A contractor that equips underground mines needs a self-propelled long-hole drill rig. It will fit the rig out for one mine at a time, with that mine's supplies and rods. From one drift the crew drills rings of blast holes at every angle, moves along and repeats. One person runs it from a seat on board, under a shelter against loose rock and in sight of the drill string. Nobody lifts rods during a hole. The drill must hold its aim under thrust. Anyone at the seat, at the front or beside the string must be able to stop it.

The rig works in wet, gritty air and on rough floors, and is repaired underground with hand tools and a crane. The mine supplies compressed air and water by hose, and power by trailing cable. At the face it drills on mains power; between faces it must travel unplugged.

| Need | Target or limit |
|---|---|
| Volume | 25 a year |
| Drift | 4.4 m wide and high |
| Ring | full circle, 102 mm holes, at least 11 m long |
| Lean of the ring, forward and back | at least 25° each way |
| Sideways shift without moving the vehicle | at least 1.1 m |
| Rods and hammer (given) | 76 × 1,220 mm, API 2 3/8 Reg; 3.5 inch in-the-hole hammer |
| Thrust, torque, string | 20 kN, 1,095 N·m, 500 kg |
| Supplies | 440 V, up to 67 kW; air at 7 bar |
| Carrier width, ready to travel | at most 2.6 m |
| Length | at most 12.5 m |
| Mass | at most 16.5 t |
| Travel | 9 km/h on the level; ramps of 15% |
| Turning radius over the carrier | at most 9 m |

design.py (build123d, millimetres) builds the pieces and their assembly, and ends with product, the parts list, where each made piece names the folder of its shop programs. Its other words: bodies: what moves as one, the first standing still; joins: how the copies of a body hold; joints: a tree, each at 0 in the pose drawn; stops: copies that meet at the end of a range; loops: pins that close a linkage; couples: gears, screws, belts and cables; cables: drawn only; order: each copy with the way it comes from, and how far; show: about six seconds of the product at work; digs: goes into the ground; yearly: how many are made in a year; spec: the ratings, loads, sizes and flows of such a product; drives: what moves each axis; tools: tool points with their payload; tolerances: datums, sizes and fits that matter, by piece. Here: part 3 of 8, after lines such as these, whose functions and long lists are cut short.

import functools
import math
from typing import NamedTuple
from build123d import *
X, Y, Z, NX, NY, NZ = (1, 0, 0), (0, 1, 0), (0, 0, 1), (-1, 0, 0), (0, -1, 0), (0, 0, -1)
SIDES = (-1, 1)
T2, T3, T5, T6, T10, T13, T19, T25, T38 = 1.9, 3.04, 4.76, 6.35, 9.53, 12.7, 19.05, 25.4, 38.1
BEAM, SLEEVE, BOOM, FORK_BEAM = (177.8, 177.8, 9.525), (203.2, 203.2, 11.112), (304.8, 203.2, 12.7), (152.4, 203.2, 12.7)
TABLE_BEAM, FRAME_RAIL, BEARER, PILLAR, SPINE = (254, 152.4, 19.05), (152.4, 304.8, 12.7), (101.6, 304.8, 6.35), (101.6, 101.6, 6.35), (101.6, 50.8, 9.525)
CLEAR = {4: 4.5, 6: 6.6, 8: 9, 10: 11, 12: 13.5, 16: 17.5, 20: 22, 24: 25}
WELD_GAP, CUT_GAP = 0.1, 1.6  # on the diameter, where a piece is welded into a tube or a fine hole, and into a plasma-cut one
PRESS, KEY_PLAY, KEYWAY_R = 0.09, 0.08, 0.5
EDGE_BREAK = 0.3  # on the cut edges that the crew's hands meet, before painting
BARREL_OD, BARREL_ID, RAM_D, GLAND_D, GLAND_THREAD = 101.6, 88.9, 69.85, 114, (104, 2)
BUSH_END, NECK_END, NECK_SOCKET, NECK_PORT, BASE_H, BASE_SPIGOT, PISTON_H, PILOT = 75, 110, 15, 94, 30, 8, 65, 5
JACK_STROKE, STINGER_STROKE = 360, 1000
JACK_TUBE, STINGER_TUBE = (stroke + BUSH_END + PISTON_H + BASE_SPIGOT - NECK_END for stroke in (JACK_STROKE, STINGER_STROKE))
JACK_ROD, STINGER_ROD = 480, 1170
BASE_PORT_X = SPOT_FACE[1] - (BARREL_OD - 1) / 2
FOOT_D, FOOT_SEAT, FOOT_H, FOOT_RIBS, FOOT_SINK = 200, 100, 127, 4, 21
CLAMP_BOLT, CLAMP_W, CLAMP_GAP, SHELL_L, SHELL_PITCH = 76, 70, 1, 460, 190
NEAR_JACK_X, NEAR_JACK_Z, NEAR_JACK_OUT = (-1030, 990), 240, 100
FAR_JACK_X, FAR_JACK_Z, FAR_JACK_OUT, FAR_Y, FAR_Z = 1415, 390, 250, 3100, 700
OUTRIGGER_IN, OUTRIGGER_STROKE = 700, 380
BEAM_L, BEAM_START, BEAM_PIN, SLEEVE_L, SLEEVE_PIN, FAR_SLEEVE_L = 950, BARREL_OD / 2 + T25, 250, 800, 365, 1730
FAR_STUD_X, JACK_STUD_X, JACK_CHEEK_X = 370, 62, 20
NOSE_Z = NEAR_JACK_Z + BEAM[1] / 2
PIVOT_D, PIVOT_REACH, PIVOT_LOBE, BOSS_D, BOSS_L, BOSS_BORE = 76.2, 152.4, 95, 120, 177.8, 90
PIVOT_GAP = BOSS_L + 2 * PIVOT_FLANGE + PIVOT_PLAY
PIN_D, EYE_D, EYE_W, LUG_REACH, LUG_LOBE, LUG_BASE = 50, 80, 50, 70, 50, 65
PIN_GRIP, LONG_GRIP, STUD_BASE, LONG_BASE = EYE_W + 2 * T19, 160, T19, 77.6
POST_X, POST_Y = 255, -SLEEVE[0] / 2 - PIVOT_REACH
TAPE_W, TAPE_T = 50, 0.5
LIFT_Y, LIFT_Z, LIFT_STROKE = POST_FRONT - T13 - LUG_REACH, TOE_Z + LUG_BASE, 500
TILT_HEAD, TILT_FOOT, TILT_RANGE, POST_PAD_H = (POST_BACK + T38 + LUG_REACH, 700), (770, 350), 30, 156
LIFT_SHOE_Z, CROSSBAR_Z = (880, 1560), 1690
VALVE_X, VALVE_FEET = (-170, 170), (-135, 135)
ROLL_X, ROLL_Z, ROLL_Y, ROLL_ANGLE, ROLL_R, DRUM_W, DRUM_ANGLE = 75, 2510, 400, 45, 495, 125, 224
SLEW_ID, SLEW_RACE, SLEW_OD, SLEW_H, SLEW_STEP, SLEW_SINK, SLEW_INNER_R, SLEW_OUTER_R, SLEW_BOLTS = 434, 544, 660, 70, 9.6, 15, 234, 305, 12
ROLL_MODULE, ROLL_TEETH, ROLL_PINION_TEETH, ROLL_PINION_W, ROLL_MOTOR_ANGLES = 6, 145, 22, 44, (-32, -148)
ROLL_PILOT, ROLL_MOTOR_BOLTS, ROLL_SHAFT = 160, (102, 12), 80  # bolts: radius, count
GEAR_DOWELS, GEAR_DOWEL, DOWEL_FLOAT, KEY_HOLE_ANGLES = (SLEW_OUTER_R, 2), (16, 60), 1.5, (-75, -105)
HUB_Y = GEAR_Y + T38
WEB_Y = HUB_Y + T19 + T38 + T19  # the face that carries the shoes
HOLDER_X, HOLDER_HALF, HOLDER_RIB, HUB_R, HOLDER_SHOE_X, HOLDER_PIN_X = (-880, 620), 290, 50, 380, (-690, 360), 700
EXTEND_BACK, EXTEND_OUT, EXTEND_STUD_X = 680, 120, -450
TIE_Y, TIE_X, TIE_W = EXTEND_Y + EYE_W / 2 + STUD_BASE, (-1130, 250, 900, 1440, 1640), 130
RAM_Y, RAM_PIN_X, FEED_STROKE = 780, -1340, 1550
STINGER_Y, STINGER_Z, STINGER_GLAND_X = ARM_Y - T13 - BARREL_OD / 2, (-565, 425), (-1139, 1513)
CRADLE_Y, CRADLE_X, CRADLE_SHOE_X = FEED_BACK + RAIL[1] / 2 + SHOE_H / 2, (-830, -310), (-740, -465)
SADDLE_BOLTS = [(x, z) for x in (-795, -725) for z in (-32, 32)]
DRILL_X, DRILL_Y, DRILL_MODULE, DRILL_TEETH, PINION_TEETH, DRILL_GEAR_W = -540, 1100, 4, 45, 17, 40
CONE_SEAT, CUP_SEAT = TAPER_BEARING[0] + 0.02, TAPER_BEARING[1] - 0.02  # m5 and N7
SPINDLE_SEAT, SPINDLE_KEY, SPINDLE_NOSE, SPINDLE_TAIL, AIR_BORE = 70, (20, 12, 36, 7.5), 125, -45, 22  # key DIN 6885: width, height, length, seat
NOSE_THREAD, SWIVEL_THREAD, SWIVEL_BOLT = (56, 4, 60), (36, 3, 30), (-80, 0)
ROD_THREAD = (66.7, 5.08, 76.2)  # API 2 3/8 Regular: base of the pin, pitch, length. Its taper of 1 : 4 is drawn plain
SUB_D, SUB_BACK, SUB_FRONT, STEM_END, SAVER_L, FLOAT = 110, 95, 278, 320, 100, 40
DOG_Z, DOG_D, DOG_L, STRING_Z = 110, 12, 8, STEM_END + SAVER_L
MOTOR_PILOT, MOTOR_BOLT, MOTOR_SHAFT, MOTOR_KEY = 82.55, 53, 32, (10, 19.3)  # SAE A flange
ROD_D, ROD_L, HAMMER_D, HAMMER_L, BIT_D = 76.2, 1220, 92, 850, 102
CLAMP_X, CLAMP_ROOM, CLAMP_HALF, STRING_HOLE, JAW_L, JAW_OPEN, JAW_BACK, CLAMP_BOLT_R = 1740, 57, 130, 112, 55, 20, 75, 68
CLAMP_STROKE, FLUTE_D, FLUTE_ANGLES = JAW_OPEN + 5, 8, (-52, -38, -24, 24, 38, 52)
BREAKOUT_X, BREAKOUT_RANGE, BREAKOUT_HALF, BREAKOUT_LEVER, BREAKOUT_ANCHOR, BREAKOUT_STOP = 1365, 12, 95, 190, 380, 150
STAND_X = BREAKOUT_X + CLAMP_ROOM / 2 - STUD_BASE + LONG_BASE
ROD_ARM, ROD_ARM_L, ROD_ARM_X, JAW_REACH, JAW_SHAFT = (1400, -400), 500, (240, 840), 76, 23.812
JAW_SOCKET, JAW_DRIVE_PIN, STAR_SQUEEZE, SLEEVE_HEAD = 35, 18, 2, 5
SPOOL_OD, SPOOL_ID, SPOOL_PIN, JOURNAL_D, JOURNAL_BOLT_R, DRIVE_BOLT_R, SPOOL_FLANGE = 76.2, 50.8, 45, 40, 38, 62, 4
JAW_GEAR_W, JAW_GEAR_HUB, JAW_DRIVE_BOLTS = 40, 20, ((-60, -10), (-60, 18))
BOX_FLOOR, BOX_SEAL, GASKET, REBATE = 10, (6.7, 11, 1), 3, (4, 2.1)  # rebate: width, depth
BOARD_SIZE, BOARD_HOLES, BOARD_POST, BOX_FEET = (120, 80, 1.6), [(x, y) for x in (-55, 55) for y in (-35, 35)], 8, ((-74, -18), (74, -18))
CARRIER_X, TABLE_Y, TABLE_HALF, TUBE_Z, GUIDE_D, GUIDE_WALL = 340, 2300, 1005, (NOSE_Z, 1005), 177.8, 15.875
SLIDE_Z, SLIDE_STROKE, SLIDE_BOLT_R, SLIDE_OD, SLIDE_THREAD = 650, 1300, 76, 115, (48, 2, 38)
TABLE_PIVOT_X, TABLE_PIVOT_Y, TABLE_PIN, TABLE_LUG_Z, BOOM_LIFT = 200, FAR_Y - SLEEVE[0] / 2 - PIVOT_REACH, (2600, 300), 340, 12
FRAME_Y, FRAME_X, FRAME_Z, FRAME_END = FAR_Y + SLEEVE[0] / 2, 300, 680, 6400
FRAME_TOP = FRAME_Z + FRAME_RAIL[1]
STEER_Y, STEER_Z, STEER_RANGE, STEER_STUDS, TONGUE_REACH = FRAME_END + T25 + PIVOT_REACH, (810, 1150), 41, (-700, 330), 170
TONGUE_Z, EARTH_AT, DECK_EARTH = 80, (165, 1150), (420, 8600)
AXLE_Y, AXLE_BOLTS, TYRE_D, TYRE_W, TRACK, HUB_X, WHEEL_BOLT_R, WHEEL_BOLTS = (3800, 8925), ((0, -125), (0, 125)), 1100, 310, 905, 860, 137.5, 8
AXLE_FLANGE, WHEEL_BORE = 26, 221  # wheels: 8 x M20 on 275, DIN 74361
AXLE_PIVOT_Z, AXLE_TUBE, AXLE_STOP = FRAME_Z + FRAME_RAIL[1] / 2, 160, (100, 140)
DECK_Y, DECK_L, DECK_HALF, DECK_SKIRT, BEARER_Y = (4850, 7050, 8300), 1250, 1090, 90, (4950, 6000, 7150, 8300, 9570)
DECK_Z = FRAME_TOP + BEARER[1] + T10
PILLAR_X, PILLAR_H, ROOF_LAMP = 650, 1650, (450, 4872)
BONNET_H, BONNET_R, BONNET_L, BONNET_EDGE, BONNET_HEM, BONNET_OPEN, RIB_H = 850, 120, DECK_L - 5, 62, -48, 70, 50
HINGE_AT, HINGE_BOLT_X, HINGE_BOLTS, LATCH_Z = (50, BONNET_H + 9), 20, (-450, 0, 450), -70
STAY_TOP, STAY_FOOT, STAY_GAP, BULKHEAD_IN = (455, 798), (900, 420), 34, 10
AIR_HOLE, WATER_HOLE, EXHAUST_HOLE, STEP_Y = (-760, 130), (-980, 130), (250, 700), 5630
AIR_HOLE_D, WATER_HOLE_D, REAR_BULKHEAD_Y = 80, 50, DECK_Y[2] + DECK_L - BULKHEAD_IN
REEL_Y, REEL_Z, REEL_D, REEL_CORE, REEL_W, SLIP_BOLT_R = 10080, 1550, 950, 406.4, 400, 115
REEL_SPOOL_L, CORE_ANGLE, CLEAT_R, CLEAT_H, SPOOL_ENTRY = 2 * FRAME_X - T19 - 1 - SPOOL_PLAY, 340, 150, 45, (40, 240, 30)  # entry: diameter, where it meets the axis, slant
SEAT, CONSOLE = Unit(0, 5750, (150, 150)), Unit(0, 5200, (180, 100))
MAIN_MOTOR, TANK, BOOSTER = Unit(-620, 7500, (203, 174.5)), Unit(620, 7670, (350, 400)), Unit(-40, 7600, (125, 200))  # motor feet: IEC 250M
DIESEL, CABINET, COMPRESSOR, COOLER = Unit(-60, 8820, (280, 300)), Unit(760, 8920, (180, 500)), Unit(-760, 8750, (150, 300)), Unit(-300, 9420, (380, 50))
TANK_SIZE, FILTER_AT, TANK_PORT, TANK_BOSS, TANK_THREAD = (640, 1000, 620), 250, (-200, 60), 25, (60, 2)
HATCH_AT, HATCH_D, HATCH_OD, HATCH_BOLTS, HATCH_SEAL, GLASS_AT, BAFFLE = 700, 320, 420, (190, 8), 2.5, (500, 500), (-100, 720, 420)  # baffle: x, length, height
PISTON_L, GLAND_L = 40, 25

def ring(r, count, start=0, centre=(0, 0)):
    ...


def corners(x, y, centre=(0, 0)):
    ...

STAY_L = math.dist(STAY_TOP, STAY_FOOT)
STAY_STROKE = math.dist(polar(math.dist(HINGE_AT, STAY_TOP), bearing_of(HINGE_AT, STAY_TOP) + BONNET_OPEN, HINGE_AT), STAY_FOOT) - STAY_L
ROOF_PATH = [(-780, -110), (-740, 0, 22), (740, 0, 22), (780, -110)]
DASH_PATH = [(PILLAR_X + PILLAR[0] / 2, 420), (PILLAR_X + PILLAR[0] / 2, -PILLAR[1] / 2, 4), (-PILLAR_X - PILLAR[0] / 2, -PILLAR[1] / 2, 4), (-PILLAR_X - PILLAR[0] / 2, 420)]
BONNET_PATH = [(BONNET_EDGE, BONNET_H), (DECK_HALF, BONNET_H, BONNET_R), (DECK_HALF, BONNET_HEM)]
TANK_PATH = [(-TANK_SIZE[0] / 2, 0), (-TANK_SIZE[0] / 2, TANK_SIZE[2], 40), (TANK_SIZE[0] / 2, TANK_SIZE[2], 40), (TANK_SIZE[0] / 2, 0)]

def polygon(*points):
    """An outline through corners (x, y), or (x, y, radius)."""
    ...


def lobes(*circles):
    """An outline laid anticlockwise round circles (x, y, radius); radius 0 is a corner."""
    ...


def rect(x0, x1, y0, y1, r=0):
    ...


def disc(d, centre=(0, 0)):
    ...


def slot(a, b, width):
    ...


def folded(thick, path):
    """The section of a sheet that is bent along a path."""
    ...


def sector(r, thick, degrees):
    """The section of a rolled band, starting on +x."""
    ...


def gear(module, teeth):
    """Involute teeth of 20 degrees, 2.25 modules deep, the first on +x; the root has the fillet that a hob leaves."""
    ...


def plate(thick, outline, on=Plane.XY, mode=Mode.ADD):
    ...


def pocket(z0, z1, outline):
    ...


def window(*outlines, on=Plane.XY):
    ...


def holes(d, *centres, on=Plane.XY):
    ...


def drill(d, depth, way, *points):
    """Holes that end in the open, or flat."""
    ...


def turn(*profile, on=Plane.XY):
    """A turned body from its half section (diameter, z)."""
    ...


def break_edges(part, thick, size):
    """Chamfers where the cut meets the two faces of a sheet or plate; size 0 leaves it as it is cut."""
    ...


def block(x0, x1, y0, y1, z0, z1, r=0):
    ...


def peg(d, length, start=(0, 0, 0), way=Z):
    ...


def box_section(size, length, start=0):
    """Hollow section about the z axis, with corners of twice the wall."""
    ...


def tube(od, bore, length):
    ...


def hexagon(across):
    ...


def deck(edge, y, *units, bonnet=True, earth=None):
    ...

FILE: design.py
def make_pump_deck(edge=EDGE_BREAK):
    return deck(edge, DECK_Y[1], MAIN_MOTOR, TANK, BOOSTER)


def make_engine_deck(edge=EDGE_BREAK):
    return deck(edge, DECK_Y[2], DIESEL, CABINET, COMPRESSOR, COOLER, earth=DECK_EARTH)


def make_step(edge=EDGE_BREAK):
    with BuildPart() as p:
        plate(T19, polygon((-225, 450, 30), (225, 450, 30), (225, DECK_Z - 38), (-225, DECK_Z - 38)))
        window(*(rect(-165, 165, z, z + 290, 25) for z in (500, 900)))
        break_edges(p, T19, edge)
    return p.part


def make_pillar():
    with BuildPart() as p:
        box_section(PILLAR, PILLAR_H)
    return p.part


def make_roof_beam():
    with BuildPart() as p:
        box_section(PILLAR, 2 * PILLAR_X - PILLAR[0])
    return p.part


def make_roof_rail():
    with BuildPart() as p:
        box_section(PILLAR, BEARER_Y[1] - BEARER_Y[0] - PILLAR[1])
    return p.part


def make_roof(edge=EDGE_BREAK):
    with BuildPart() as p:
        plate(DECK_L, folded(T10, ROOF_PATH))
        break_edges(p, T10, edge)
        holes(CLEAR[12], *((s * ROOF_LAMP[0], DECK_Y[0] + DECK_L - ROOF_LAMP[1]) for s in SIDES), on=Plane.XZ)
    return p.part


def make_dash(edge=EDGE_BREAK):
    with BuildPart() as p:
        plate(620, folded(T3, DASH_PATH))
        holes(70, (0, 100), on=Plane.XZ)
        break_edges(p, T3, edge)
    return p.part


def make_bulkhead(edge=EDGE_BREAK):
    half = DECK_HALF - 1
    with BuildPart() as p:
        plate(T5, polygon((-half, 0), (half, 0), (half, BONNET_H - 1, BONNET_R), (-half, BONNET_H - 1, BONNET_R)))
        window(rect(-140, 480, 60, 220, 50), *(slot((-680, z), (80, z), 36) for z in range(300, 760, 70)))
        break_edges(p, T5, edge)
        window(disc(AIR_HOLE_D, AIR_HOLE), disc(WATER_HOLE_D, WATER_HOLE), disc(90, EXHAUST_HOLE))
        holes(CLEAR[8], *((s * STAY_FOOT[0], STAY_FOOT[1]) for s in SIDES))
    return p.part


def make_spine():
    length = 2 * (DECK_L - T5 - BULKHEAD_IN)
    with BuildPart() as p:
        box_section(SPINE, length)
        drill(8, SPINE[2] + 2, NY, *((s * HINGE_BOLT_X, SPINE[1] / 2, (length + k * DECK_L) / 2 + z) for s in SIDES for k in SIDES for z in HINGE_BOLTS))
    return p.part


def make_bonnet(edge=EDGE_BREAK):
    middle = BONNET_L / 2
    with BuildPart() as p:
        plate(BONNET_L, folded(T2, BONNET_PATH))
        window(*(slot((250, middle + z), (600, middle + z), 30) for z in range(-360, 361, 90)), on=Plane.YZ)
        window(slot((70, middle - 60), (70, middle + 60), 40), on=Plane.YZ)  # grip
        holes(150, (560, 1110), on=Plane.YZ)  # at the right rear it lies over the main switch
        break_edges(p, T2, edge)
    return p.part


def make_bonnet_rib():
    x, top, stay = DECK_HALF, BONNET_H, STAY_TOP[0]
    with BuildPart() as p:
        plate(T6, polygon((BONNET_EDGE + 10, top), (BONNET_EDGE + 10, top - 25, 8), (stay, top - 80, 200), (x - RIB_H, top - RIB_H, BONNET_R - 20), (x - 20, 10, 5), (x, 10), (x, top, BONNET_R)))
        holes(CLEAR[8], STAY_TOP)
    return p.part


def make_tank_floor():
    x, y = TANK.feet
    with BuildPart() as p:
        plate(T6, rect(-x - 30, x + 30, -TANK_SIZE[1] / 2 - 20, TANK_SIZE[1] / 2 + 20, 15))
        holes(CLEAR[16], *corners(x, y))
    return p.part


def make_tank_shell():
    with BuildPart() as p:
        plate(TANK_SIZE[1], folded(T5, TANK_PATH))
        holes(TANK_THREAD[0] + 2, (0, FILTER_AT), on=Plane.XZ)
        holes(HATCH_D, (0, HATCH_AT), on=Plane.XZ)
        drill(TANK_THREAD[0] + 2, T5, X, (TANK_SIZE[0] / 2, *GLASS_AT))
    return p.part


def make_tank_boss():
    size = TANK_THREAD[0]
    with BuildPart() as p:  # M60 x 2, ISO 9974
        turn((size + 2, 0), (80, 0), (80, TANK_BOSS - 1), (78, TANK_BOSS), (size, TANK_BOSS), (size, 2), (size + 2, 2))
    return p.part


def make_tank_end():
    w, _, h = TANK_SIZE
    with BuildPart() as p:
        plate(T5, polygon((-w / 2, 0), (w / 2, 0), (w / 2, h, 40), (-w / 2, h, 40)))
        holes(TANK_THREAD[0] + 2, TANK_PORT)
    return p.part


def make_tank_baffle():
    _, length, height = BAFFLE
    with BuildPart() as p:  # the returning oil goes round it to the suction cock
        plate(T5, polygon((0, 30), (30, 0), (length, 0), (length, height, 20), (0, height)))
    return p.part


def make_hatch_ring():
    with BuildPart() as p:
        tube(HATCH_OD, HATCH_D, T13)
        holes(10, *ring(*HATCH_BOLTS))
    return p.part


def make_hatch_gasket():
    with BuildPart() as p:
        tube(HATCH_OD, HATCH_D, GASKET)
        holes(CLEAR[10], *ring(*HATCH_BOLTS))
    return p.part


def make_hatch():
    with BuildPart() as p:
        plate(T6, disc(HATCH_OD))
        holes(CLEAR[10], *ring(*HATCH_BOLTS))
    return p.part


def make_reel_stand():
    with BuildPart() as p:
        plate(T19, lobes((-330, FRAME_TOP - REEL_Z, 0), (60, FRAME_TOP - REEL_Z, 0), (0, 0, SLIP_BOLT_R + 20)))
        holes(60, (0, 0))
        holes(12, *ring(DRIVE_BOLT_R, 4, 45), *ring(SLIP_BOLT_R, 4, 45))  # for the motor, or for the slip ring
    return p.part


def make_reel_spool():
    d, meets, slant = SPOOL_ENTRY
    with BuildPart() as p:  # the cable goes in by the slanted hole, and on through the slip ring's hollow shaft
        tube(SPOOL_OD, SPOOL_ID, REEL_SPOOL_L)
        holes(16, (0, SPOOL_PIN), on=Plane.YZ)
        drill(d, 2 * SPOOL_OD, Vector(NZ).rotate(Axis.Y, -slant), (0, 0, meets))
        drill(12, SPOOL_OD / 2, NX, (SPOOL_OD / 2, 0, REEL_SPOOL_L - SPOOL_PIN))
    return p.part


def make_reel_flange():
    with BuildPart() as p:
        plate(T6, disc(REEL_D))
        holes(SPOOL_OD + WELD_GAP, (0, 0))
        holes(150, *ring(340, 6))
        holes(CLEAR[12], (CLEAT_R, 0))
    return p.part


def make_reel_core():
    with BuildPart() as p:  # the cable's inner end goes through the gap
        plate(REEL_W - 2 * T6, sector(REEL_CORE / 2 - T6, T6, CORE_ANGLE))
    return p.part


# ---------------------------------------------------------------- bought: fasteners, bearings and seals

HEX = {8: (13, 5.3), 10: (16, 6.4), 12: (18, 7.5), 16: (24, 10), 20: (30, 12.5), 24: (36, 15)}  # ISO 4017: across flats, head
CAP = {3: (5.5, 2.5), 4: (7, 3), 6: (10, 5), 8: (13, 6), 10: (16, 8), 12: (18, 10), 16: (24, 14), 20: (30, 17)}  # ISO 4762: head, key
NUT = {12: (10.8, 14.4), 16: (14.8, 19.6), 24: (21.5, 28.7)}  # with a nylon insert, ISO 7040: hexagon, whole height


@functools.cache
def make_bolt(d, length):
    with BuildPart() as p:
        plate(HEX[d][1], hexagon(HEX[d][0]))
        peg(d, length, way=NZ)
    return p.part


@functools.cache
def make_screw(d, length):
    with BuildPart() as p:
        peg(CAP[d][0], d)
        pocket(d / 2, d, hexagon(CAP[d][1]))
        peg(d, length, way=NZ)
    return p.part


@functools.cache
def make_nut(d):
    with BuildPart() as p:
        plate(NUT[d][0], hexagon(HEX[d][0]))
        peg(0.9 * HEX[d][0], NUT[d][1])
        holes(d, (0, 0))
    return p.part


@functools.cache
def make_lock_nut(size):
    thread, _, outside, height = size
    with BuildPart() as p:
        tube(outside, thread, height)
        window(*(rect(outside / 2 - 3, outside, -3.5, 3.5).rotate(Axis.Z, a) for a in range(0, 360, 90)))
    return p.part


def make_slide_nut():
    with BuildPart() as p:
        plate(SLIDE_THREAD[2], hexagon(75))
        holes(SLIDE_THREAD[0], (0, 0))
    return p.part


def make_set_screw():
    with BuildPart() as p:
        peg(12, 16, way=NZ)
        pocket(-6, 0, hexagon(6))
    return p.part


DOG_SCREW_L = 30


def make_dog_screw():
    with BuildPart() as p:
        peg(16, DOG_SCREW_L - DOG_L, way=NZ)
        peg(DOG_D - 0.2, DOG_SCREW_L, way=NZ)
        pocket(-7, 0, hexagon(8))
    return p.part


@functools.cache
def make_ring(bore, outside, width):
    """Seals, shims, the rings of small bearings, and the coil of cable."""
    with BuildPart() as p:
        tube(outside, bore, width)
    return p.part


@functools.cache
def make_dowel(d, length):
    with BuildPart() as p:
        peg(d, length)
    return p.part


def make_spindle_key():
    w, h, length, _ = SPINDLE_KEY
    with BuildPart() as p:
        plate(h, slot((0, w / 2), (0, length - w / 2), w), Plane.YZ)
    return p.part


def make_slew_inner():
    with BuildPart() as p:
        turn((SLEW_ID, 0), (SLEW_RACE, 0), (SLEW_RACE, 28), (SLEW_RACE + 20, 40), (SLEW_RACE, 52), (SLEW_RACE, SLEW_H), (SLEW_ID, SLEW_H))
        drill(20, 45, Z, *((*c, 0) for c in ring(SLEW_INNER_R, SLEW_BOLTS, 15)))
    return p.part


def make_slew_outer():
    race, top, (d, length), (fixed, (x, y)) = SLEW_RACE + 0.4, SLEW_STEP + SLEW_H, GEAR_DOWEL, ring(*GEAR_DOWELS)
    floor = top - (length - T38 + 3)
    with BuildPart() as p:
        turn((race, SLEW_STEP), (SLEW_OD, SLEW_STEP), (SLEW_OD, top), (race, top), (race, 52), (race + 20, 40), (race, 28))
        holes(CLEAR[16], *ring(SLEW_OUTER_R, SLEW_BOLTS, 15))
        drill(26, SLEW_SINK, Z, *((*c, SLEW_STEP) for c in ring(SLEW_OUTER_R, SLEW_BOLTS, 15)))
        pocket(floor, top, disc(d, fixed))
        pocket(floor, top, slot((x - DOWEL_FLOAT, y), (x + DOWEL_FLOAT, y), d))  # one dowel places the gear; the other only clocks it, and floats radially
    return p.part


# ---------------------------------------------------------------- bought: cylinders

def eye(z, width, neck):
    """A spherical eye about x, with its neck along z."""
    plate(width, disc(EYE_D, (0, z)), Plane.YZ.offset(-width / 2))
    block(-width / 2 + 2, width / 2 - 2, -30, 30, *sorted((z, z + neck)))


def ports(od, *heights):
    for z in heights:
        peg(28, 20, (0, od / 2 - 6, z), Y)


@functools.cache
def make_barrel(ram):
    room = ram.back + PISTON_L + ram.out
    with BuildPart() as p:
        eye(0, EYE_W - ram.play, 75)
        peg(ram.od, ram.end - 72, (0, 0, 72))
        ports(ram.od, 100, ram.end - 45)
        drill(ram.bore, room, NZ, (0, 0, ram.end - GLAND_L))
        drill(ram.rod + 0.2, GLAND_L, NZ, (0, 0, ram.end))
        holes(ram.eye_bore, (0, 0), on=Plane.YZ)
    return p.part


@functools.cache
def make_rod(ram):
    piston, neck = ram.end - GLAND_L - ram.out - PISTON_L, 115 if ram.rod > EYE_W else 70
    with BuildPart() as p:
        peg(ram.bore - 0.2, PISTON_L, (0, 0, piston))
        peg(ram.rod, ram.length - neck + 2 - piston, (0, 0, piston))
        eye(ram.length, EYE_W - ram.play, -neck)
        holes(ram.eye_bore, (0, ram.length), on=Plane.YZ)
    return p.part


NEAR_CLOSED = SLEEVE_PIN + OUTRIGGER_IN - BEAM_PIN


def make_near_barrel():
    across = SLEEVE[1] - 2 * SLEEVE[2]
    with BuildPart() as p:
        peg(44, across, (-across / 2, 0, 0), X)
        peg(36, 50)
        peg(60, 30 + PISTON_L + OUTRIGGER_STROKE + GLAND_L, (0, 0, 45))
        drill(50, PISTON_L + OUTRIGGER_STROKE, Z, (0, 0, 75))
        drill(32.2, 1000, Z, (0, 0, 75))
        holes(CLEAR[24], (0, 0), on=Plane.YZ)
    return p.part


def make_near_rod():
    across = BEAM[0] - 2 * BEAM[2]
    with BuildPart() as p:
        peg(44, across, (0, -across / 2, 0), Y)
        peg(32, NEAR_CLOSED - 75, way=NZ)
        peg(49.8, PISTON_L, (0, 0, 75 - NEAR_CLOSED))
        holes(CLEAR[24], (0, 0), on=Plane.XZ)
    return p.part


SLIDE_GLAND, SLIDE_RIGHT = 160, CARRIER_X + SLIDE_STROKE / 2
SLIDE_FLOOR = SLIDE_GLAND - GLAND_L - PISTON_L - SLIDE_STROKE
SLIDE_END = CARRIER_X + TABLE_HALF - BOOM[0] / 2 - T25 + T38


def make_slide_barrel():
    with BuildPart() as p:
        peg(SLIDE_OD, SLIDE_GLAND - SLIDE_FLOOR + 25, (0, 0, SLIDE_FLOOR - 25))
        peg(190, 18)
        drill(100, PISTON_L + SLIDE_STROKE, Z, (0, 0, SLIDE_FLOOR))
        drill(63.2, GLAND_L, NZ, (0, 0, SLIDE_GLAND))
        holes(CLEAR[16], *ring(SLIDE_BOLT_R, 4, 45))
    return p.part

def make_slide_rod():
    piston, shoulder, (d, _, nut) = SLIDE_FLOOR + SLIDE_RIGHT, SLIDE_END - T38, SLIDE_THREAD
    with BuildPart() as p:
        turn((0, piston), (99.8, piston), (99.8, piston + PISTON_L), (63, piston + PISTON_L), (63, shoulder), (PIN_D - 0.2, shoulder), (PIN_D - 0.2, SLIDE_END - 4),
             (d, SLIDE_END - 4), (d, SLIDE_END + nut + 4), (0, SLIDE_END + nut + 4))
    return p.part


FEED_GLAND = 43
FEED_PISTON = FEED_GLAND + GLAND_L + FEED_STROKE


def make_feed_barrel():
    """Along x from the tail pin; the saddle carries the cradle."""
    first, last = SADDLE_BOLTS[0][0] - RAM_PIN_X, SADDLE_BOLTS[-1][0] - RAM_PIN_X
    with BuildPart() as p:
        peg(BARREL_OD, FEED_PISTON + PISTON_L + 35 - FEED_GLAND, (FEED_GLAND, 0, 0), X)
        block(first - 20, last + 20, 0, CRADLE_Y - RAM_Y, -50, 50)
        drill(80, FEED_STROKE + PISTON_L, X, (FEED_GLAND + GLAND_L, 0, 0))
        drill(50.2, GLAND_L, X, (FEED_GLAND, 0, 0))
        drill(16, 28, NY, *((x - RAM_PIN_X, CRADLE_Y - RAM_Y, z) for x, z in SADDLE_BOLTS))
    return p.part


def make_feed_rod():
    width = LONG_GRIP - 2 * T19
    with BuildPart() as p:
        peg(EYE_D, width, (0, -width / 2, 0), Y)
        peg(50, FEED_PISTON, way=X)
        peg(79.8, PISTON_L, (FEED_PISTON, 0, 0), X)
        holes(PIN_D, (0, 0), on=Plane.XZ)
    return p.part


JAW_FACE = JAW_OPEN + JAW_BACK - CLAMP_HALF - T25


def make_clamp_barrel():
    with BuildPart() as p:
        block(-68, 68, -68, 68, 0, 18, 12)
        peg(105, 170)
        peg(70, 190)
        drill(80, PISTON_L + CLAMP_STROKE, Z, (0, 0, GLAND_L))
        drill(50.2, GLAND_L, Z, (0, 0, 0))
        holes(CLEAR[16], *ring(CLAMP_BOLT_R, 4, 45))
    return p.part


def make_clamp_rod():
    with BuildPart() as p:
        peg(50, GLAND_L + CLAMP_STROKE - JAW_FACE, (0, 0, JAW_FACE))
        peg(79.8, PISTON_L, (0, 0, GLAND_L + CLAMP_STROKE))
        drill(12, 26, Z, (0, 0, JAW_FACE))
    return p.part


# ---------------------------------------------------------------- bought: motors and actuators

def make_roll_motor():
    with BuildPart() as p:
        turn((0, -95), (110, -95), (110, -25), (ROLL_PILOT, -25), (ROLL_PILOT, 0), (240, 0), (240, 18), (170, 18), (170, 120), (176, 120), (176, 190), (150, 190), (150, 280), (0, 280))
        plate(115, rect(-52, 52, -52, 52, 12).rotate(Axis.Z, 45), Plane.XY.offset(280))
        plate(5, rect(-22, 22, -22, 22, 3).rotate(Axis.Z, 45), Plane.XY.offset(395))
        drill(ROLL_SHAFT + 0.2, 195, Z, (0, 0, -95))
        holes(CLEAR[16], *ring(*ROLL_MOTOR_BOLTS))
    return p.part


ROLL_PINION_Y = HUB_Y + 3


def make_roll_motor_shaft():
    tip = ROLL_Y - ROLL_PINION_Y
    with BuildPart() as p:  # pinion and shaft are one forging
        plate(ROLL_PINION_W, gear(ROLL_MODULE, ROLL_PINION_TEETH), Plane.XY.offset(tip))
        peg(ROLL_SHAFT, 99.8 - tip, (0, 0, tip))
    return p.part


def make_drill_motor():
    with BuildPart() as p:
        plate(16, lobes((0, -MOTOR_BOLT, 14), (0, 0, 48), (0, MOTOR_BOLT, 14), (0, 0, 48)))
        peg(MOTOR_PILOT, 6, way=NZ)
        peg(80, 70)
        block(-52, 52, -42, 42, 70, 215, 15)
        drill(MOTOR_SHAFT + 0.2, 66, Z, (0, 0, -6))
        holes(CLEAR[12], *((0, s * MOTOR_BOLT) for s in SIDES))
    return p.part


def make_drill_motor_shaft():
    tip, (width, top) = -T38 - 5 - DRILL_GEAR_W, MOTOR_KEY
    with BuildPart() as p:
        peg(MOTOR_SHAFT + 0.04, 59.8 - tip, (0, 0, tip))
        block(0, top - 0.5, -width / 2, width / 2, tip + 2, tip + DRILL_GEAR_W - 2)
    return p.part


def make_swivel_body():
    with BuildPart() as p:
        peg(76, 95, (0, 0, SPINDLE_TAIL - 13), NZ)
        block(SWIVEL_BOLT[0] - 14, -45, -14, 14, -T38 - 10, -T38)
        block(-58, -45, -14, 14, -T38 - 40, -T38)
        block(-58, -30, -14, 14, -T38 - 40, -T38 - 25)
        peg(44, 30, (0, -30, -120), NY)
        drill(36.2, 80, NZ, (0, 0, SPINDLE_TAIL - 13))
        drill(AIR_BORE, 60, NY, (0, 0, -120))
        holes(CLEAR[12], SWIVEL_BOLT)
    return p.part


def make_swivel_stem():
    d, _, depth = SWIVEL_THREAD
    with BuildPart() as p:
        peg(d, depth + 58, (0, 0, SPINDLE_TAIL + depth - 2), NZ)
        plate(12, hexagon(50), Plane.XY.offset(SPINDLE_TAIL - 12))
        holes(AIR_BORE, (0, 0))
    return p.part


@functools.cache
def make_drive_case(length):
    with BuildPart() as p:
        turn((0, 0), (156, 0), (156, 14), (100, 14), (100, length - 90), (104, length - 90), (104, length - 8), (90, length), (0, length))
        drill(SPOOL_ID, 80, Z, (0, 0, 0))
        holes(CLEAR[12], *ring(DRIVE_BOLT_R, 4, 45))
    return p.part


def make_drive_shaft():
    with BuildPart() as p:
        peg(SPOOL_ID - 0.2, 180, (0, 0, 79.8), NZ)
        holes(16, (0, -T19 - 1 - SPOOL_PIN), on=Plane.YZ)
    return p.part


SLIP_RING_L, SLIP_BORE = 380, 38


def make_slip_ring():
    with BuildPart() as p:
        turn((0, 0), (260, 0), (260, 14), (100, 14), (100, 110), (200, 110, 10), (200, SLIP_RING_L, 20), (0, SLIP_RING_L))
        drill(SPOOL_ID, 200, Z, (0, 0, 0))
        holes(CLEAR[12], *ring(SLIP_BOLT_R, 4, 45))
    return p.part


def make_slip_ring_shaft():
    with BuildPart() as p:
        peg(SPOOL_ID - 0.2, 300, (0, 0, 199.8), NZ)
        holes(SLIP_BORE, (0, 0))
    return p.part


def make_jaw_drive():
    with BuildPart() as p:
        plate(10, lobes((0, 0, 32), *((*c, 11) for c in JAW_DRIVE_BOLTS[::-1])))
        peg(64, 110)
        drill(40.2, 60, Z, (0, 0, 0))
        holes(CLEAR[10], *JAW_DRIVE_BOLTS)
    return p.part


def make_jaw_drive_hub():
    with BuildPart() as p:
        peg(40, 59, (0, 0, 0.8))
        drill(JAW_SHAFT - PRESS, JAW_SOCKET, Z, (0, 0, 0))
        pocket(0, JAW_DRIVE_PIN + 6, rect(-4.05, 4.05, -21, 21))  # the slot drives the shaft's cross pin
    return p.part


def axle_casing(tube_d):
    half = [(0, 700), (290, 700), (290, 560), (tube_d, 520), (tube_d, 170), (370, 90)]
    turn(*half, *((d, -x) for d, x in half[::-1]), on=Plane.YZ)
    turn((0, 0), (250, 0), (250, 250), (190, 270), (190, 480), (0, 480), on=Plane((0, 0, 0), z_dir=Y))
    for s in SIDES:
        drill(120.4, 150, (-s, 0, 0), (s * 700, 0, 0))


def make_front_axle():
    pad = FRAME_Z - T25 - TYRE_D / 2
    with BuildPart() as p:
        axle_casing(180)
        for s in SIDES:
            block(s * FRAME_X - 85, s * FRAME_X + 85, -160, 160, pad - AXLE_FLANGE, pad, 15)
        holes(CLEAR[24], *((s * FRAME_X + x, y) for s in SIDES for x, y in AXLE_BOLTS))
    return p.part


def make_rear_axle():
    pivot, width = (0, AXLE_PIVOT_Z - TYRE_D / 2), PIVOT_GAP - 1
    with BuildPart() as p:
        axle_casing(AXLE_TUBE)
        plate(width, lobes((0, 60, 110), (*pivot, 70)), Plane.XZ.offset(-width / 2))
        holes(PIVOT_D, pivot, on=Plane.XZ)
    return p.part


def make_hub():
    back = 700 - HUB_X
    with BuildPart() as p:
        turn((0, back - 149), (120, back - 149), (120, back + 0.3), (240, back + 0.3), (240, -28), (330, -28), (330, 0), (WHEEL_BORE - 0.4, 0), (WHEEL_BORE - 0.4, 120), (190, 140), (0, 140))
        holes(20, *ring(WHEEL_BOLT_R, WHEEL_BOLTS))
    return p.part


def make_rim():
    a, b = TRACK - HUB_X - TYRE_W / 2 + 25, TRACK - HUB_X + TYRE_W / 2 - 25
    with BuildPart() as p:
        turn((WHEEL_BORE, 0), (484, 0), (484, a - 12), (580, a - 12), (580, a), (508, a), (508, b), (580, b), (580, b + 12), (484, b + 12), (484, 14), (WHEEL_BORE, 14))
        holes(CLEAR[20], *ring(WHEEL_BOLT_R, WHEEL_BOLTS))
    return p.part


def make_tyre():
    middle, half = TRACK - HUB_X, TYRE_W / 2
    wall = [(508, half - 25), (600, half - 25), (720, half), (980, half), (TYRE_D, half - 30)]
    with BuildPart() as p:
        turn(*((d, middle + z) for d, z in wall), *((d, middle - z) for d, z in wall[::-1]))
        for s in SIDES:
            grooves = [rect(TYRE_D / 2 - 35, TYRE_D, -22, 22).rotate(Axis.Z, a + 5 * s) for a in range(0, 360, 20)]
            extrude([Plane.XY.offset(middle + 15 * s) * g for g in grooves], amount=half, dir=(0, 0, s), mode=Mode.SUBTRACT)
    return p.part


# ---------------------------------------------------------------- bought: drill string

def box_end(z=0, way=1):
    d, _, length = ROD_THREAD
    return [(AIR_BORE, z + way * (length + 3)), (d, z + way * (length + 3)), (d, z)]


def pin_end(z, way=1):
    d, _, length = ROD_THREAD
    return [(d, z), (d, z + way * length), (AIR_BORE, z + way * length)]


STEM_BACK, STEM_COLLAR = SPINDLE_NOSE + NOSE_THREAD[2] + 10 + FLOAT, 25


def make_shock_sub():
    """Its splines and rubber buffers are inside. The string's weight draws the stem out; the feed's thrust closes it."""
    (d, _, length), lip = NOSE_THREAD, STEM_BACK + STEM_COLLAR
    with BuildPart() as p:
        turn((CONE_SEAT + 0.2, SUB_BACK), (SUB_D, SUB_BACK), (SUB_D, SUB_FRONT - 4), (SUB_D - 8, SUB_FRONT), (84.2, SUB_FRONT), (84.2, lip), (94.2, lip), (94.2, STEM_BACK - FLOAT),
             (AIR_BORE, STEM_BACK - FLOAT), (AIR_BORE, SPINDLE_NOSE + length + 3), (d, SPINDLE_NOSE + length + 3), (d, SPINDLE_NOSE), (CONE_SEAT + 0.2, SPINDLE_NOSE))
        holes(16, (0, DOG_Z), on=Plane.XZ)
    return p.part


def make_shock_sub_stem():
    with BuildPart() as p:
        turn((AIR_BORE, STEM_BACK), (94, STEM_BACK), (94, STEM_BACK + STEM_COLLAR), (84, STEM_BACK + STEM_COLLAR), (84, STEM_END), *box_end(STEM_END, -1)[::-1])
    return p.part


def make_saver_sub():
    with BuildPart() as p:
        turn(*pin_end(0, -1)[::-1], (ROD_D, 0), (ROD_D, SAVER_L), *pin_end(SAVER_L))
    return p.part


def make_drill_rod():
    with BuildPart() as p:
        turn(*box_end(), (ROD_D, 0), (ROD_D, ROD_L), *pin_end(ROD_L))
    return p.part


def make_starter_rod():
    """The first rod of a hole stays on the hammer; it holds the check valve."""
    with BuildPart() as p:
        add(make_drill_rod())
        pocket(100, 180, disc(ROD_D + 2) - rect(-32.5, 32.5, -ROD_D, ROD_D))
    return p.part


def make_hammer():
    with BuildPart() as p:
        turn(*box_end(), (ROD_D, 0), (HAMMER_D, 40), (HAMMER_D, HAMMER_L - 100), (80, HAMMER_L - 100), (80, HAMMER_L - 85), (BIT_D - 6, HAMMER_L - 85), (BIT_D, HAMMER_L - 22), (76, HAMMER_L - 8), (AIR_BORE, HAMMER_L - 8))
        add([Solid.make_cone(7, 3, 9, Plane((*c, HAMMER_L - 9))) for c in ring(27, 6)])
        holes(16, (0, 0))  # the air leaves through the bit
    return p.part


# ---------------------------------------------------------------- bought: fittings, valves, lamps and sensors

def make_port_elbow():
    with BuildPart() as p:
        peg(16, 10, way=NZ)
        plate(8, hexagon(22))
        peg(20, 32)
        peg(18, 40, (0, 0, 22), X)
    return p.part


def make_lock_valve():
    with BuildPart() as p:
        peg(16, 10, way=NZ)
        peg(22, 2)  # sealing washer
        plate(8, hexagon(22), Plane.XY.offset(2))
        block(-15, 30, -18, 18, 10, 44, 3)
        peg(18, 40, (0, 0, 22), X)
    return p.part


def make_tee_block():
    with BuildPart() as p:
        peg(12, 12, way=NZ)
        block(-32, 32, -22, 22, 0, 50, 3)
        for y in (-10, 10):
            peg(18, 130, (-65, y, 30), X)
    return p.part


def make_hose_clip():
    with BuildPart() as p:
        peg(8, 6, way=NZ)
        block(-14, 14, -24, 24, 0, 44, 4)
        holes(32, (0, 22), on=Plane.YZ)
    return p.part


def make_pull_ring():
    with BuildPart() as p:
        peg(10, 16, way=NZ)
        plate(10, hexagon(24))
        turn((44, 4, 3.9), (60, 4, 3.9), (60, 12, 3.9), (44, 12, 3.9), on=Plane((17, 0, 0)))
    return p.part


def make_cable_cleat():
    with BuildPart() as p:
        block(-22, 22, -24, 24, 0, CLEAT_H + 26, 5)
        holes(32, (0, CLEAT_H), on=Plane.YZ)
        drill(12, 26, Z, (0, 0, 0))
    return p.part


def make_sight_glass():
    with BuildPart() as p:
        add(make_drain_plug())
        pocket(17, 20, disc(44))
    return p.part


HINGE_L, HINGE_LEAF, KNUCKLES = 1100, 3, 7


def hinge_leaf(first, near, far, z):
    """About the pin; it has every other knuckle."""
    pitch = HINGE_L / KNUCKLES
    block(*sorted((near, far)), z, z + HINGE_LEAF, -HINGE_L / 2, HINGE_L / 2)
    for k in range(first, KNUCKLES, 2):
        start = k * pitch - HINGE_L / 2 + 0.25
        peg(16, pitch - 0.5, (0, 0, start))
        block(*sorted((0, near)), z, z + HINGE_LEAF, start, start + pitch - 0.5)


def make_fixed_leaf():
    z = BONNET_H - HINGE_AT[1]
    with BuildPart() as p:
        hinge_leaf(0, -9, 2 - HINGE_AT[0], z)
        peg(8, HINGE_L - 1, (0, 0, 0.5 - HINGE_L / 2))
        holes(CLEAR[8], *((HINGE_BOLT_X - HINGE_AT[0], y) for y in HINGE_BOLTS), on=Plane.XZ)
    return p.part


def make_moving_leaf():
    with BuildPart() as p:
        hinge_leaf(1, 9, 50, BONNET_H + T2 - HINGE_AT[1])
        holes(8.2, (0, 0))
    return p.part


STAY_EYE, STAY_PISTON = 12, 30


def stay_eye(x):
    plate(STAY_EYE, disc(26, (x, 0)), Plane.XY.offset(-STAY_EYE / 2))


def make_stay_tube():
    """A gas spring along x, from the eye on the bonnet."""
    with BuildPart() as p:
        stay_eye(0)
        peg(10, 30, way=X)
        peg(28, STAY_STROKE + STAY_PISTON + 40, (25, 0, 0), X)
        drill(24, STAY_STROKE + STAY_PISTON, X, (45, 0, 0))
        drill(14.1, STAY_L, X, (45, 0, 0))
        holes(12.1, (0, 0))
    return p.part


def make_stay_rod():
    with BuildPart() as p:
        stay_eye(STAY_L)
        peg(10, 30, (STAY_L, 0, 0), NX)
        peg(14, STAY_L - 70, (45, 0, 0), X)
        peg(23.9, STAY_PISTON, (45, 0, 0), X)
        holes(12.1, (STAY_L, 0))
    return p.part


def make_stay_stud():
    a, b = (STAY_GAP - STAY_EYE) / 2 - 0.2, (STAY_GAP + STAY_EYE) / 2 + 0.2
    with BuildPart() as p:
        turn((0, 0), (20, 0), (20, a), (12, a), (12, b), (18, b), (18, b + 3), (0, b + 3))
        drill(8, 14, Z, (0, 0, 0))
    return p.part


def make_latch_base():
    with BuildPart() as p:
        turn((0, -9), (8, -9), (8, 0), (24, 0), (24, T2), (12, T2), (12, T2 + 8.2), (20, T2 + 8.2), (20, T2 + 11), (0, T2 + 11))
    return p.part


def make_latch_lever():
    with BuildPart() as p:
        plate(8, lobes((0, 0, 14), (45, 0, 9)), Plane.XY.offset(T2 + 0.1))
        block(16, 48, -3, 3, T2 + 8, T2 + 20, 2)
        holes(12.1, (0, 0))
    return p.part


def make_grease_nipple():
    with BuildPart() as p:
        turn((0, -5.5), (6, -5.5), (6, 0), (4.6, 0), (4.6, 6), (6.5, 7.5), (6.5, 8.5), (3.5, 10.5), (0, 10.5))
        plate(3, hexagon(7))
    return p.part


def make_earth_lug():
    with BuildPart() as p:
        plate(3, slot((0, 0), (20, 0), 16))
        peg(9, 22, (16, 0, 4.6), X)
        holes(8.4, (0, 0))
    return p.part


def make_coupling():
    with BuildPart() as p:
        turn((0, -76), (21, -76), (23, -73), (23, -44), (19, -44), (19, -38), (24, -38), (24, 0), (26, 0), (26, 28), (19, 28), (19, 34), (25, 34), (25, 63), (22, 66), (0, 66))
        plate(10, hexagon(27))
    return p.part


def make_air_elbow():
    with BuildPart() as p:
        peg(24, 18, way=NZ)
        block(-42, 42, -70, 45, 0, 70, 12)
        peg(56, 130, (0, 0, 40), NY)
        plate(90, hexagon(66).translate((0, -156)), Plane.XY.offset(-5))
        peg(46, 130, (0, -156, 40), (1, 0.25, 0))
    return p.part


def make_bundle_clamp():
    with BuildPart() as p:
        peg(24, 18, way=NZ)
        block(-25, 25, -50, 50, 0, 20)
        peg(120, 50, (-25, 0, 70), X)
        holes(96, (0, 70), on=Plane.YZ)
    return p.part


def make_valve_bank():
    with BuildPart() as p:
        block(-150, 150, -45, 45, 0, 12)
        for x in range(-100, 101, 40):
            block(x - 19, x + 19, -55, 55, 12, 110, 4)
            peg(34, 55, (x, 0, 110))
        holes(CLEAR[8], *((x, 0) for x in VALVE_FEET))
    return p.part


def make_manifold():
    with BuildPart() as p:  # drawn without its cartridges and coils
        block(-25, 25, -50, 50, 0, 42, 4)
        holes(CLEAR[8], *((0, s * 30) for s in SIDES))
    return p.part


def make_accumulator():
    with BuildPart() as p:
        turn((0, -12), (24, -12), (24, 0), (44, 0), (44, 25), (110, 45, 20), (110, 225, 30), (0, 240))
    return p.part


def make_filter():
    with BuildPart() as p:
        add(make_drain_plug())
        peg(50, 300, way=NZ)
        turn((0, 20), (140, 20), (140, 130, 12), (0, 130))
    return p.part


def make_drain_plug():
    with BuildPart() as p:
        peg(TANK_THREAD[0], 20, way=NZ)
        peg(72, 4)
        plate(20, hexagon(60))
    return p.part


def make_suction_cock():
    with BuildPart() as p:
        add(make_drain_plug())
        block(-45, 45, -36, 36, 20, 92, 10)
        peg(60, 70, (0, 0, 56), X)
        block(-8, 8, 0, 150, 92, 98)
        holes(48, (0, 0))
        block(-30, 30, -30, 30, 86, 98)
    return p.part


def make_red_lamp():
    with BuildPart() as p:
        turn((0, -9), (12, -9), (12, 0), (104, 0), (104, 32), (96, 32), (80, 46, 40), (0, 52))
    return p.part


def make_lamp_yoke():
    """A work lamp hangs from a stud and shines toward -y."""
    with BuildPart() as p:
        peg(12, 30)
        block(-62, 62, -18, 18, -5, 0)
        for s in SIDES:
            block(s * 59.5 - 2.5, s * 59.5 + 2.5, -18, 18, -100, 0)
        plate(60, rect(-57, 57, -140, -32, 12), Plane.XZ.offset(-25))
        plate(6, rect(-45, 45, -130, -42, 8), Plane.XZ.offset(29), Mode.SUBTRACT)
    return p.part


def make_lamp_lens():
    with BuildPart() as p:
        plate(8, rect(-45, 45, -130, -42, 8), Plane.XZ.offset(29))
    return p.part


def make_stop_box():
    with BuildPart() as p:
        peg(20, 12, way=NZ)
        block(-36, 36, -36, 36, 0, 52, 6)
        peg(60, 55)
        drill(22, 20, NZ, (0, 0, 55))  # 22 mm command device
    return p.part


def make_stop_button():
    with BuildPart() as p:
        turn((0, 35), (22, 35), (22, 66), (40, 66), (40, 78, 6), (0, 81))
    return p.part


def make_inclinometer():
    with BuildPart() as p:
        peg(20, 12, way=NZ)
        block(-36, 36, -22, 22, 0, 40, 5)
        pocket(38, 40, rect(-20, 20, -12, 8, 2))
    return p.part


ENCODER_GAP = 10


def make_roll_encoder():
    with BuildPart() as p:
        peg(24, HUB_Y - ENCODER_GAP - ROLL_Y, way=NZ)
        plate(12, hexagon(32))
        peg(20, 35)
    return p.part


def make_encoder_magnet():
    with BuildPart() as p:
        peg(8, 12, way=NZ)
        plate(ENCODER_GAP - 2, hexagon(24))
    return p.part


def make_board_spacer():
    with BuildPart() as p:
        plate(BOARD_POST, hexagon(5.5))
        peg(3, 5, way=NZ)
        drill(3, 6, NZ, (0, 0, BOARD_POST))
    return p.part


def make_grommet(hole):
    bore, rim, lip = hole - 16, hole + 12, hole + 4
    with BuildPart() as p:  # keeps a hose off the cut edge of the bulkhead
        turn((bore, -4), (rim, -4), (rim, 0), (hole, 0), (hole, T5), (lip, T5), (lip, T5 + 1), (hole - 2, T5 + 6), (bore, T5 + 6))
    return p.part


def make_cable_gland():
    with BuildPart() as p:
        turn((8, -8), (16, -8), (16, 0), (19, 0), (19, 3.5), (15.2, 3.5), (15.2, 5.5), (21.2, 7), (21.2, 19), (15.2, 25), (8, 25))
        plate(3.5, hexagon(19) - disc(8))
    return p.part


@functools.cache
def make_tape(width, height):
    with BuildPart() as p:
        block(-width / 2, width / 2, 0, height, 0, TAPE_T)
    return p.part


# ---------------------------------------------------------------- bought: units on the decks

FOOT_T = 16


def feet(unit):
    x, y = unit.feet
    block(-x - 20, x + 20, -y - 20, y + 20, 0, FOOT_T, 10)
    holes(CLEAR[16], *corners(x, y))


def make_pump_set():
    with BuildPart() as p:
        feet(MAIN_MOTOR)
        block(-130, 130, -190, 190, 0, 120)
        turn((0, -400), (420, -400), (480, -350), (480, -230), (450, -230), (450, 340), (500, 340), (500, 380), (260, 520), (220, 520), (220, 760), (0, 780), on=Plane((0, 0, 270), z_dir=Y))
        block(-120, 120, 60, 300, 400, 620, 15)
    return p.part


def make_booster():
    with BuildPart() as p:
        feet(BOOSTER)
        block(-50, 50, -200, 200, 0, 80)
        turn((0, -320), (200, -320), (200, 20), (130, 50), (130, 320), (0, 320), on=Plane((0, 0, 140), z_dir=Y))
    return p.part


def make_diesel():
    with BuildPart() as p:
        feet(DIESEL)
        block(-220, 220, -380, 380, 0, 520, 30)
        block(-140, 140, -340, 340, 520, 700, 30)
        peg(420, 120, (0, -380, 260), NY)
        peg(220, 500, (230, -250, 620), Y)
        peg(440, 70, (0, 380, 380), Y)
    return p.part


def make_cabinet():
    with BuildPart() as p:
        feet(CABINET)
        block(-150, 150, -550, 550, 0, 740, 10)
        for s in SIDES:
            block(150, 156, s * 270 - 255, s * 270 + 255, 70, 720)
        peg(70, 120, (150, -480, 560), X)
    return p.part


def make_compressor():
    with BuildPart() as p:
        feet(COMPRESSOR)
        block(-115, 115, -300, 300, 0, 90)
        peg(260, 380, (0, -350, 200), Y)
        block(-110, 110, 30, 330, 90, 450, 25)
    return p.part


def make_cooler():
    with BuildPart() as p:
        feet(COOLER)
        block(-350, 350, -30, 60, 0, 700)
        peg(520, 50, (0, -30, 380), NY)
    return p.part


def make_console():
    with BuildPart() as p:
        feet(CONSOLE)
        block(-120, 120, -70, 70, 0, 700, 25)
        plate(700, polygon((-130, 700), (190, 700, 10), (190, 760, 10), (-40, 840), (-70, 1050, 10), (-130, 1050, 10)), Plane.YZ.offset(-350))
        for s in SIDES:
            peg(36, 170, (s * 240, 100, 740))
    return p.part


def make_seat():
    with BuildPart() as p:
        feet(SEAT)
        block(-115, 115, -115, 115, 0, 360, 25)
        plate(480, polygon((-260, 360, 30), (250, 360, 30), (330, 1080, 40), (230, 1090, 40), (140, 480, 50), (-260, 490, 50)), Plane.YZ.offset(-240))
    return p.part


# ---------------------------------------------------------------- places

def along(way, x=0, y=0, z=0, across=None):
    """A place whose z points one way, and whose x points across."""
    return Location(Plane((x, y, z), x_dir=across or (Y if way[0] else X), z_dir=way))


def front(x, y, z):
    """Upright across the drift; it grows toward the viewer."""
    return along(NY, x, y, z)


def side(x, y, z):
    """Upright along the drift; it grows to the right."""
    return along(X, x, y, z)


def facing(s, x, y, z):
    """Like front, or turned over for the left side."""
    return along(NY, x, y, z) if s > 0 else along(Y, x, y, z, NX)


def outward(s, x, y, z, across=None):
    return along((s, 0, 0), x, y, z, across)


def between(base, tip, pin):
    return along(tuple(Vector(tip) - Vector(base)), *base, pin)


def up(z):
    return Pos(0, 0, z)


def down(z, x=0, y=0):
    return along(NZ, x, y, z)


def turned(degrees):
    return Rot(0, 0, degrees)


def spot(place, *point):
    return tuple((place * Pos(*point)).position)


def heading(place, way=Z):
    return tuple(Vector(spot(place, *way)) - place.position)


def copies(piece, places):
    return [place * piece for place in places]


def meshing(line, first, teeth, pinion_teeth):
    """How far a pinion is turned to mesh with a wheel whose first tooth stands at an angle."""
    return line + 180 + (180 + (line - first) * teeth) / pinion_teeth


FEED = Pos(ROLL_X, 0, ROLL_Z) * Rot(0, ROLL_ANGLE, 0)
CARRIER = Pos(CARRIER_X, 0, 0)

JACKS = [Pos(NEAR_JACK_X[0], 0, NEAR_JACK_Z), Pos(NEAR_JACK_X[1], SLEEVE[0], NEAR_JACK_Z) * turned(180),
         CARRIER * Pos(-FAR_JACK_X, FAR_Y, FAR_JACK_Z), CARRIER * Pos(FAR_JACK_X, FAR_Y, FAR_JACK_Z) * turned(180)]
JACK_OUT = [NEAR_JACK_OUT, NEAR_JACK_OUT, FAR_JACK_OUT, FAR_JACK_OUT]
JACK_FRONT = [-1, 1, -1, 1]  # which of a jack's own sides looks at the viewer
JACK_BEAM_Z = [NOSE_Z - NEAR_JACK_Z] * 2 + [FAR_Z - FAR_JACK_Z] * 2
CHEEK_Y = BEAM[0] / 2 + T13
STINGERS = [FEED * outward(way, x, STINGER_Y, z, Z) for z in STINGER_Z for way, x in zip((1, -1), STINGER_GLAND_X)]
BARRELS = JACKS + STINGERS
BASES = [j * up(NECK_END + JACK_TUBE) for j in JACKS] + [s * up(NECK_END + STINGER_TUBE) for s in STINGERS]
PISTONS = [j * up(BUSH_END + JACK_STROKE - out) for j, out in zip(JACKS, JACK_OUT)] + [s * up(BUSH_END + STINGER_STROKE) for s in STINGERS]
FEET = [p * up(PILOT - JACK_ROD - FOOT_SEAT) for p in PISTONS[:4]]
TIPS = [p * up(PILOT - STINGER_ROD) for p in PISTONS[4:]]
NECK_PORTS = [b * along(NX, -GLAND_D / 2, 0, NECK_PORT, Z) for b in BARRELS]
BASE_PORTS = [b * along(NX, BASE_PORT_X, 0, BASE_H / 2, NZ) for b in BASES]
CLAMP_FACE, SHELL_FACE = (BARREL_OD / 2 - CLAMP_GAP - thick for thick in (T6, T5))

NEAR_RAMS = [along((s, 0, 0), -s * SLEEVE_PIN, y, NOSE_Z, Z) for s, y in zip(SIDES, (0, SLEEVE[0]))]
NEAR_PINS = [j * Pos(BEAM_PIN, 0, JACK_BEAM_Z[0]) for j in JACKS[:2]]

PIVOTS = ([outward(s, s * POST_X, POST_Y, NOSE_Z, NY) for s in SIDES] + [CARRIER * outward(s, s * TABLE_PIVOT_X, TABLE_PIVOT_Y, FAR_Z, NY) for s in SIDES]
          + [CARRIER * along((0, 0, s), 0, STEER_Y, z, Y) for s, z in zip(SIDES, STEER_Z)])
BOSSES = [p * turned(a) for p, a in zip(PIVOTS, (-90, 90, 90, -90, 90, 90))]  # each with its nipple in the open
LIFT_FEET = [outward(s, s * POST_X, LIFT_Y, LIFT_Z, NY) for s in SIDES]
LIFT_HEADS = [outward(-s, s * POST_X, LIFT_Y, CROSSBAR_Z - LUG_REACH, NZ) for s in SIDES]
TILT_HEADS = [outward(s, s * POST_X, *TILT_HEAD, Y) for s in SIDES]
TILT_FEET = [outward(s, s * POST_X, *TILT_FOOT) for s in SIDES]
BOOM_FEET = [CARRIER * outward(s, s * TABLE_PIVOT_X, FRAME_Y - LUG_REACH, TABLE_LUG_Z, NY) for s in SIDES]
BOOM_HEADS = [CARRIER * outward(s, s * TABLE_PIVOT_X, *TABLE_PIN) for s in SIDES]
CLEVISES = LIFT_FEET + LIFT_HEADS + TILT_HEADS + BOOM_FEET
EYE_PINS = [c * up(PIN_GRIP / 2) for c in CLEVISES + BOOM_HEADS + TILT_FEET]
HOLDER_PIN = FEED * front(HOLDER_PIN_X, WEB_Y - T19 - T38, 0)
AXLE_PIVOT = CARRIER * front(0, AXLE_Y[1], AXLE_PIVOT_Z)
BREAKOUT = FEED * side(BREAKOUT_X, DRILL_Y, 0)
TAIL_PIN = FEED * front(RAM_PIN_X, RAM_Y - LONG_GRIP / 2, 0)
LONG_STUDS = [CARRIER * Pos(s * FRAME_X, STEER_Y + y, FRAME_Z) for y in STEER_STUDS for s in SIDES] + [FEED * side(STAND_X, DRILL_Y + BREAKOUT_LEVER, BREAKOUT_ANCHOR)]
SHORT_STUDS = ([CARRIER * along(Y, s * x, FAR_Y - CHEEK_Y, FAR_Z) for x in (FAR_STUD_X, FAR_JACK_X - JACK_STUD_X) for s in SIDES]
               + [FEED * along(Y, EXTEND_STUD_X, TIE_Y, 0), BREAKOUT * Pos(BREAKOUT_LEVER, 0, CLAMP_ROOM / 2)])
LONG_EYES = [spot(s, 0, 0, -LONG_BASE - EYE_W / 2) for s in LONG_STUDS]
SHORT_EYES = [spot(s, 0, 0, -STUD_BASE - EYE_W / 2) for s in SHORT_STUDS]
TILT_RAMS = [between(spot(a, 0, 0, 0), spot(b, 0, 0, 0), X) for a, b in zip(TILT_FEET, TILT_HEADS)]
BOOM_RAMS = [between(spot(a, 0, 0, 0), spot(b, 0, 0, 0), NX) for a, b in zip(BOOM_FEET, BOOM_HEADS)]
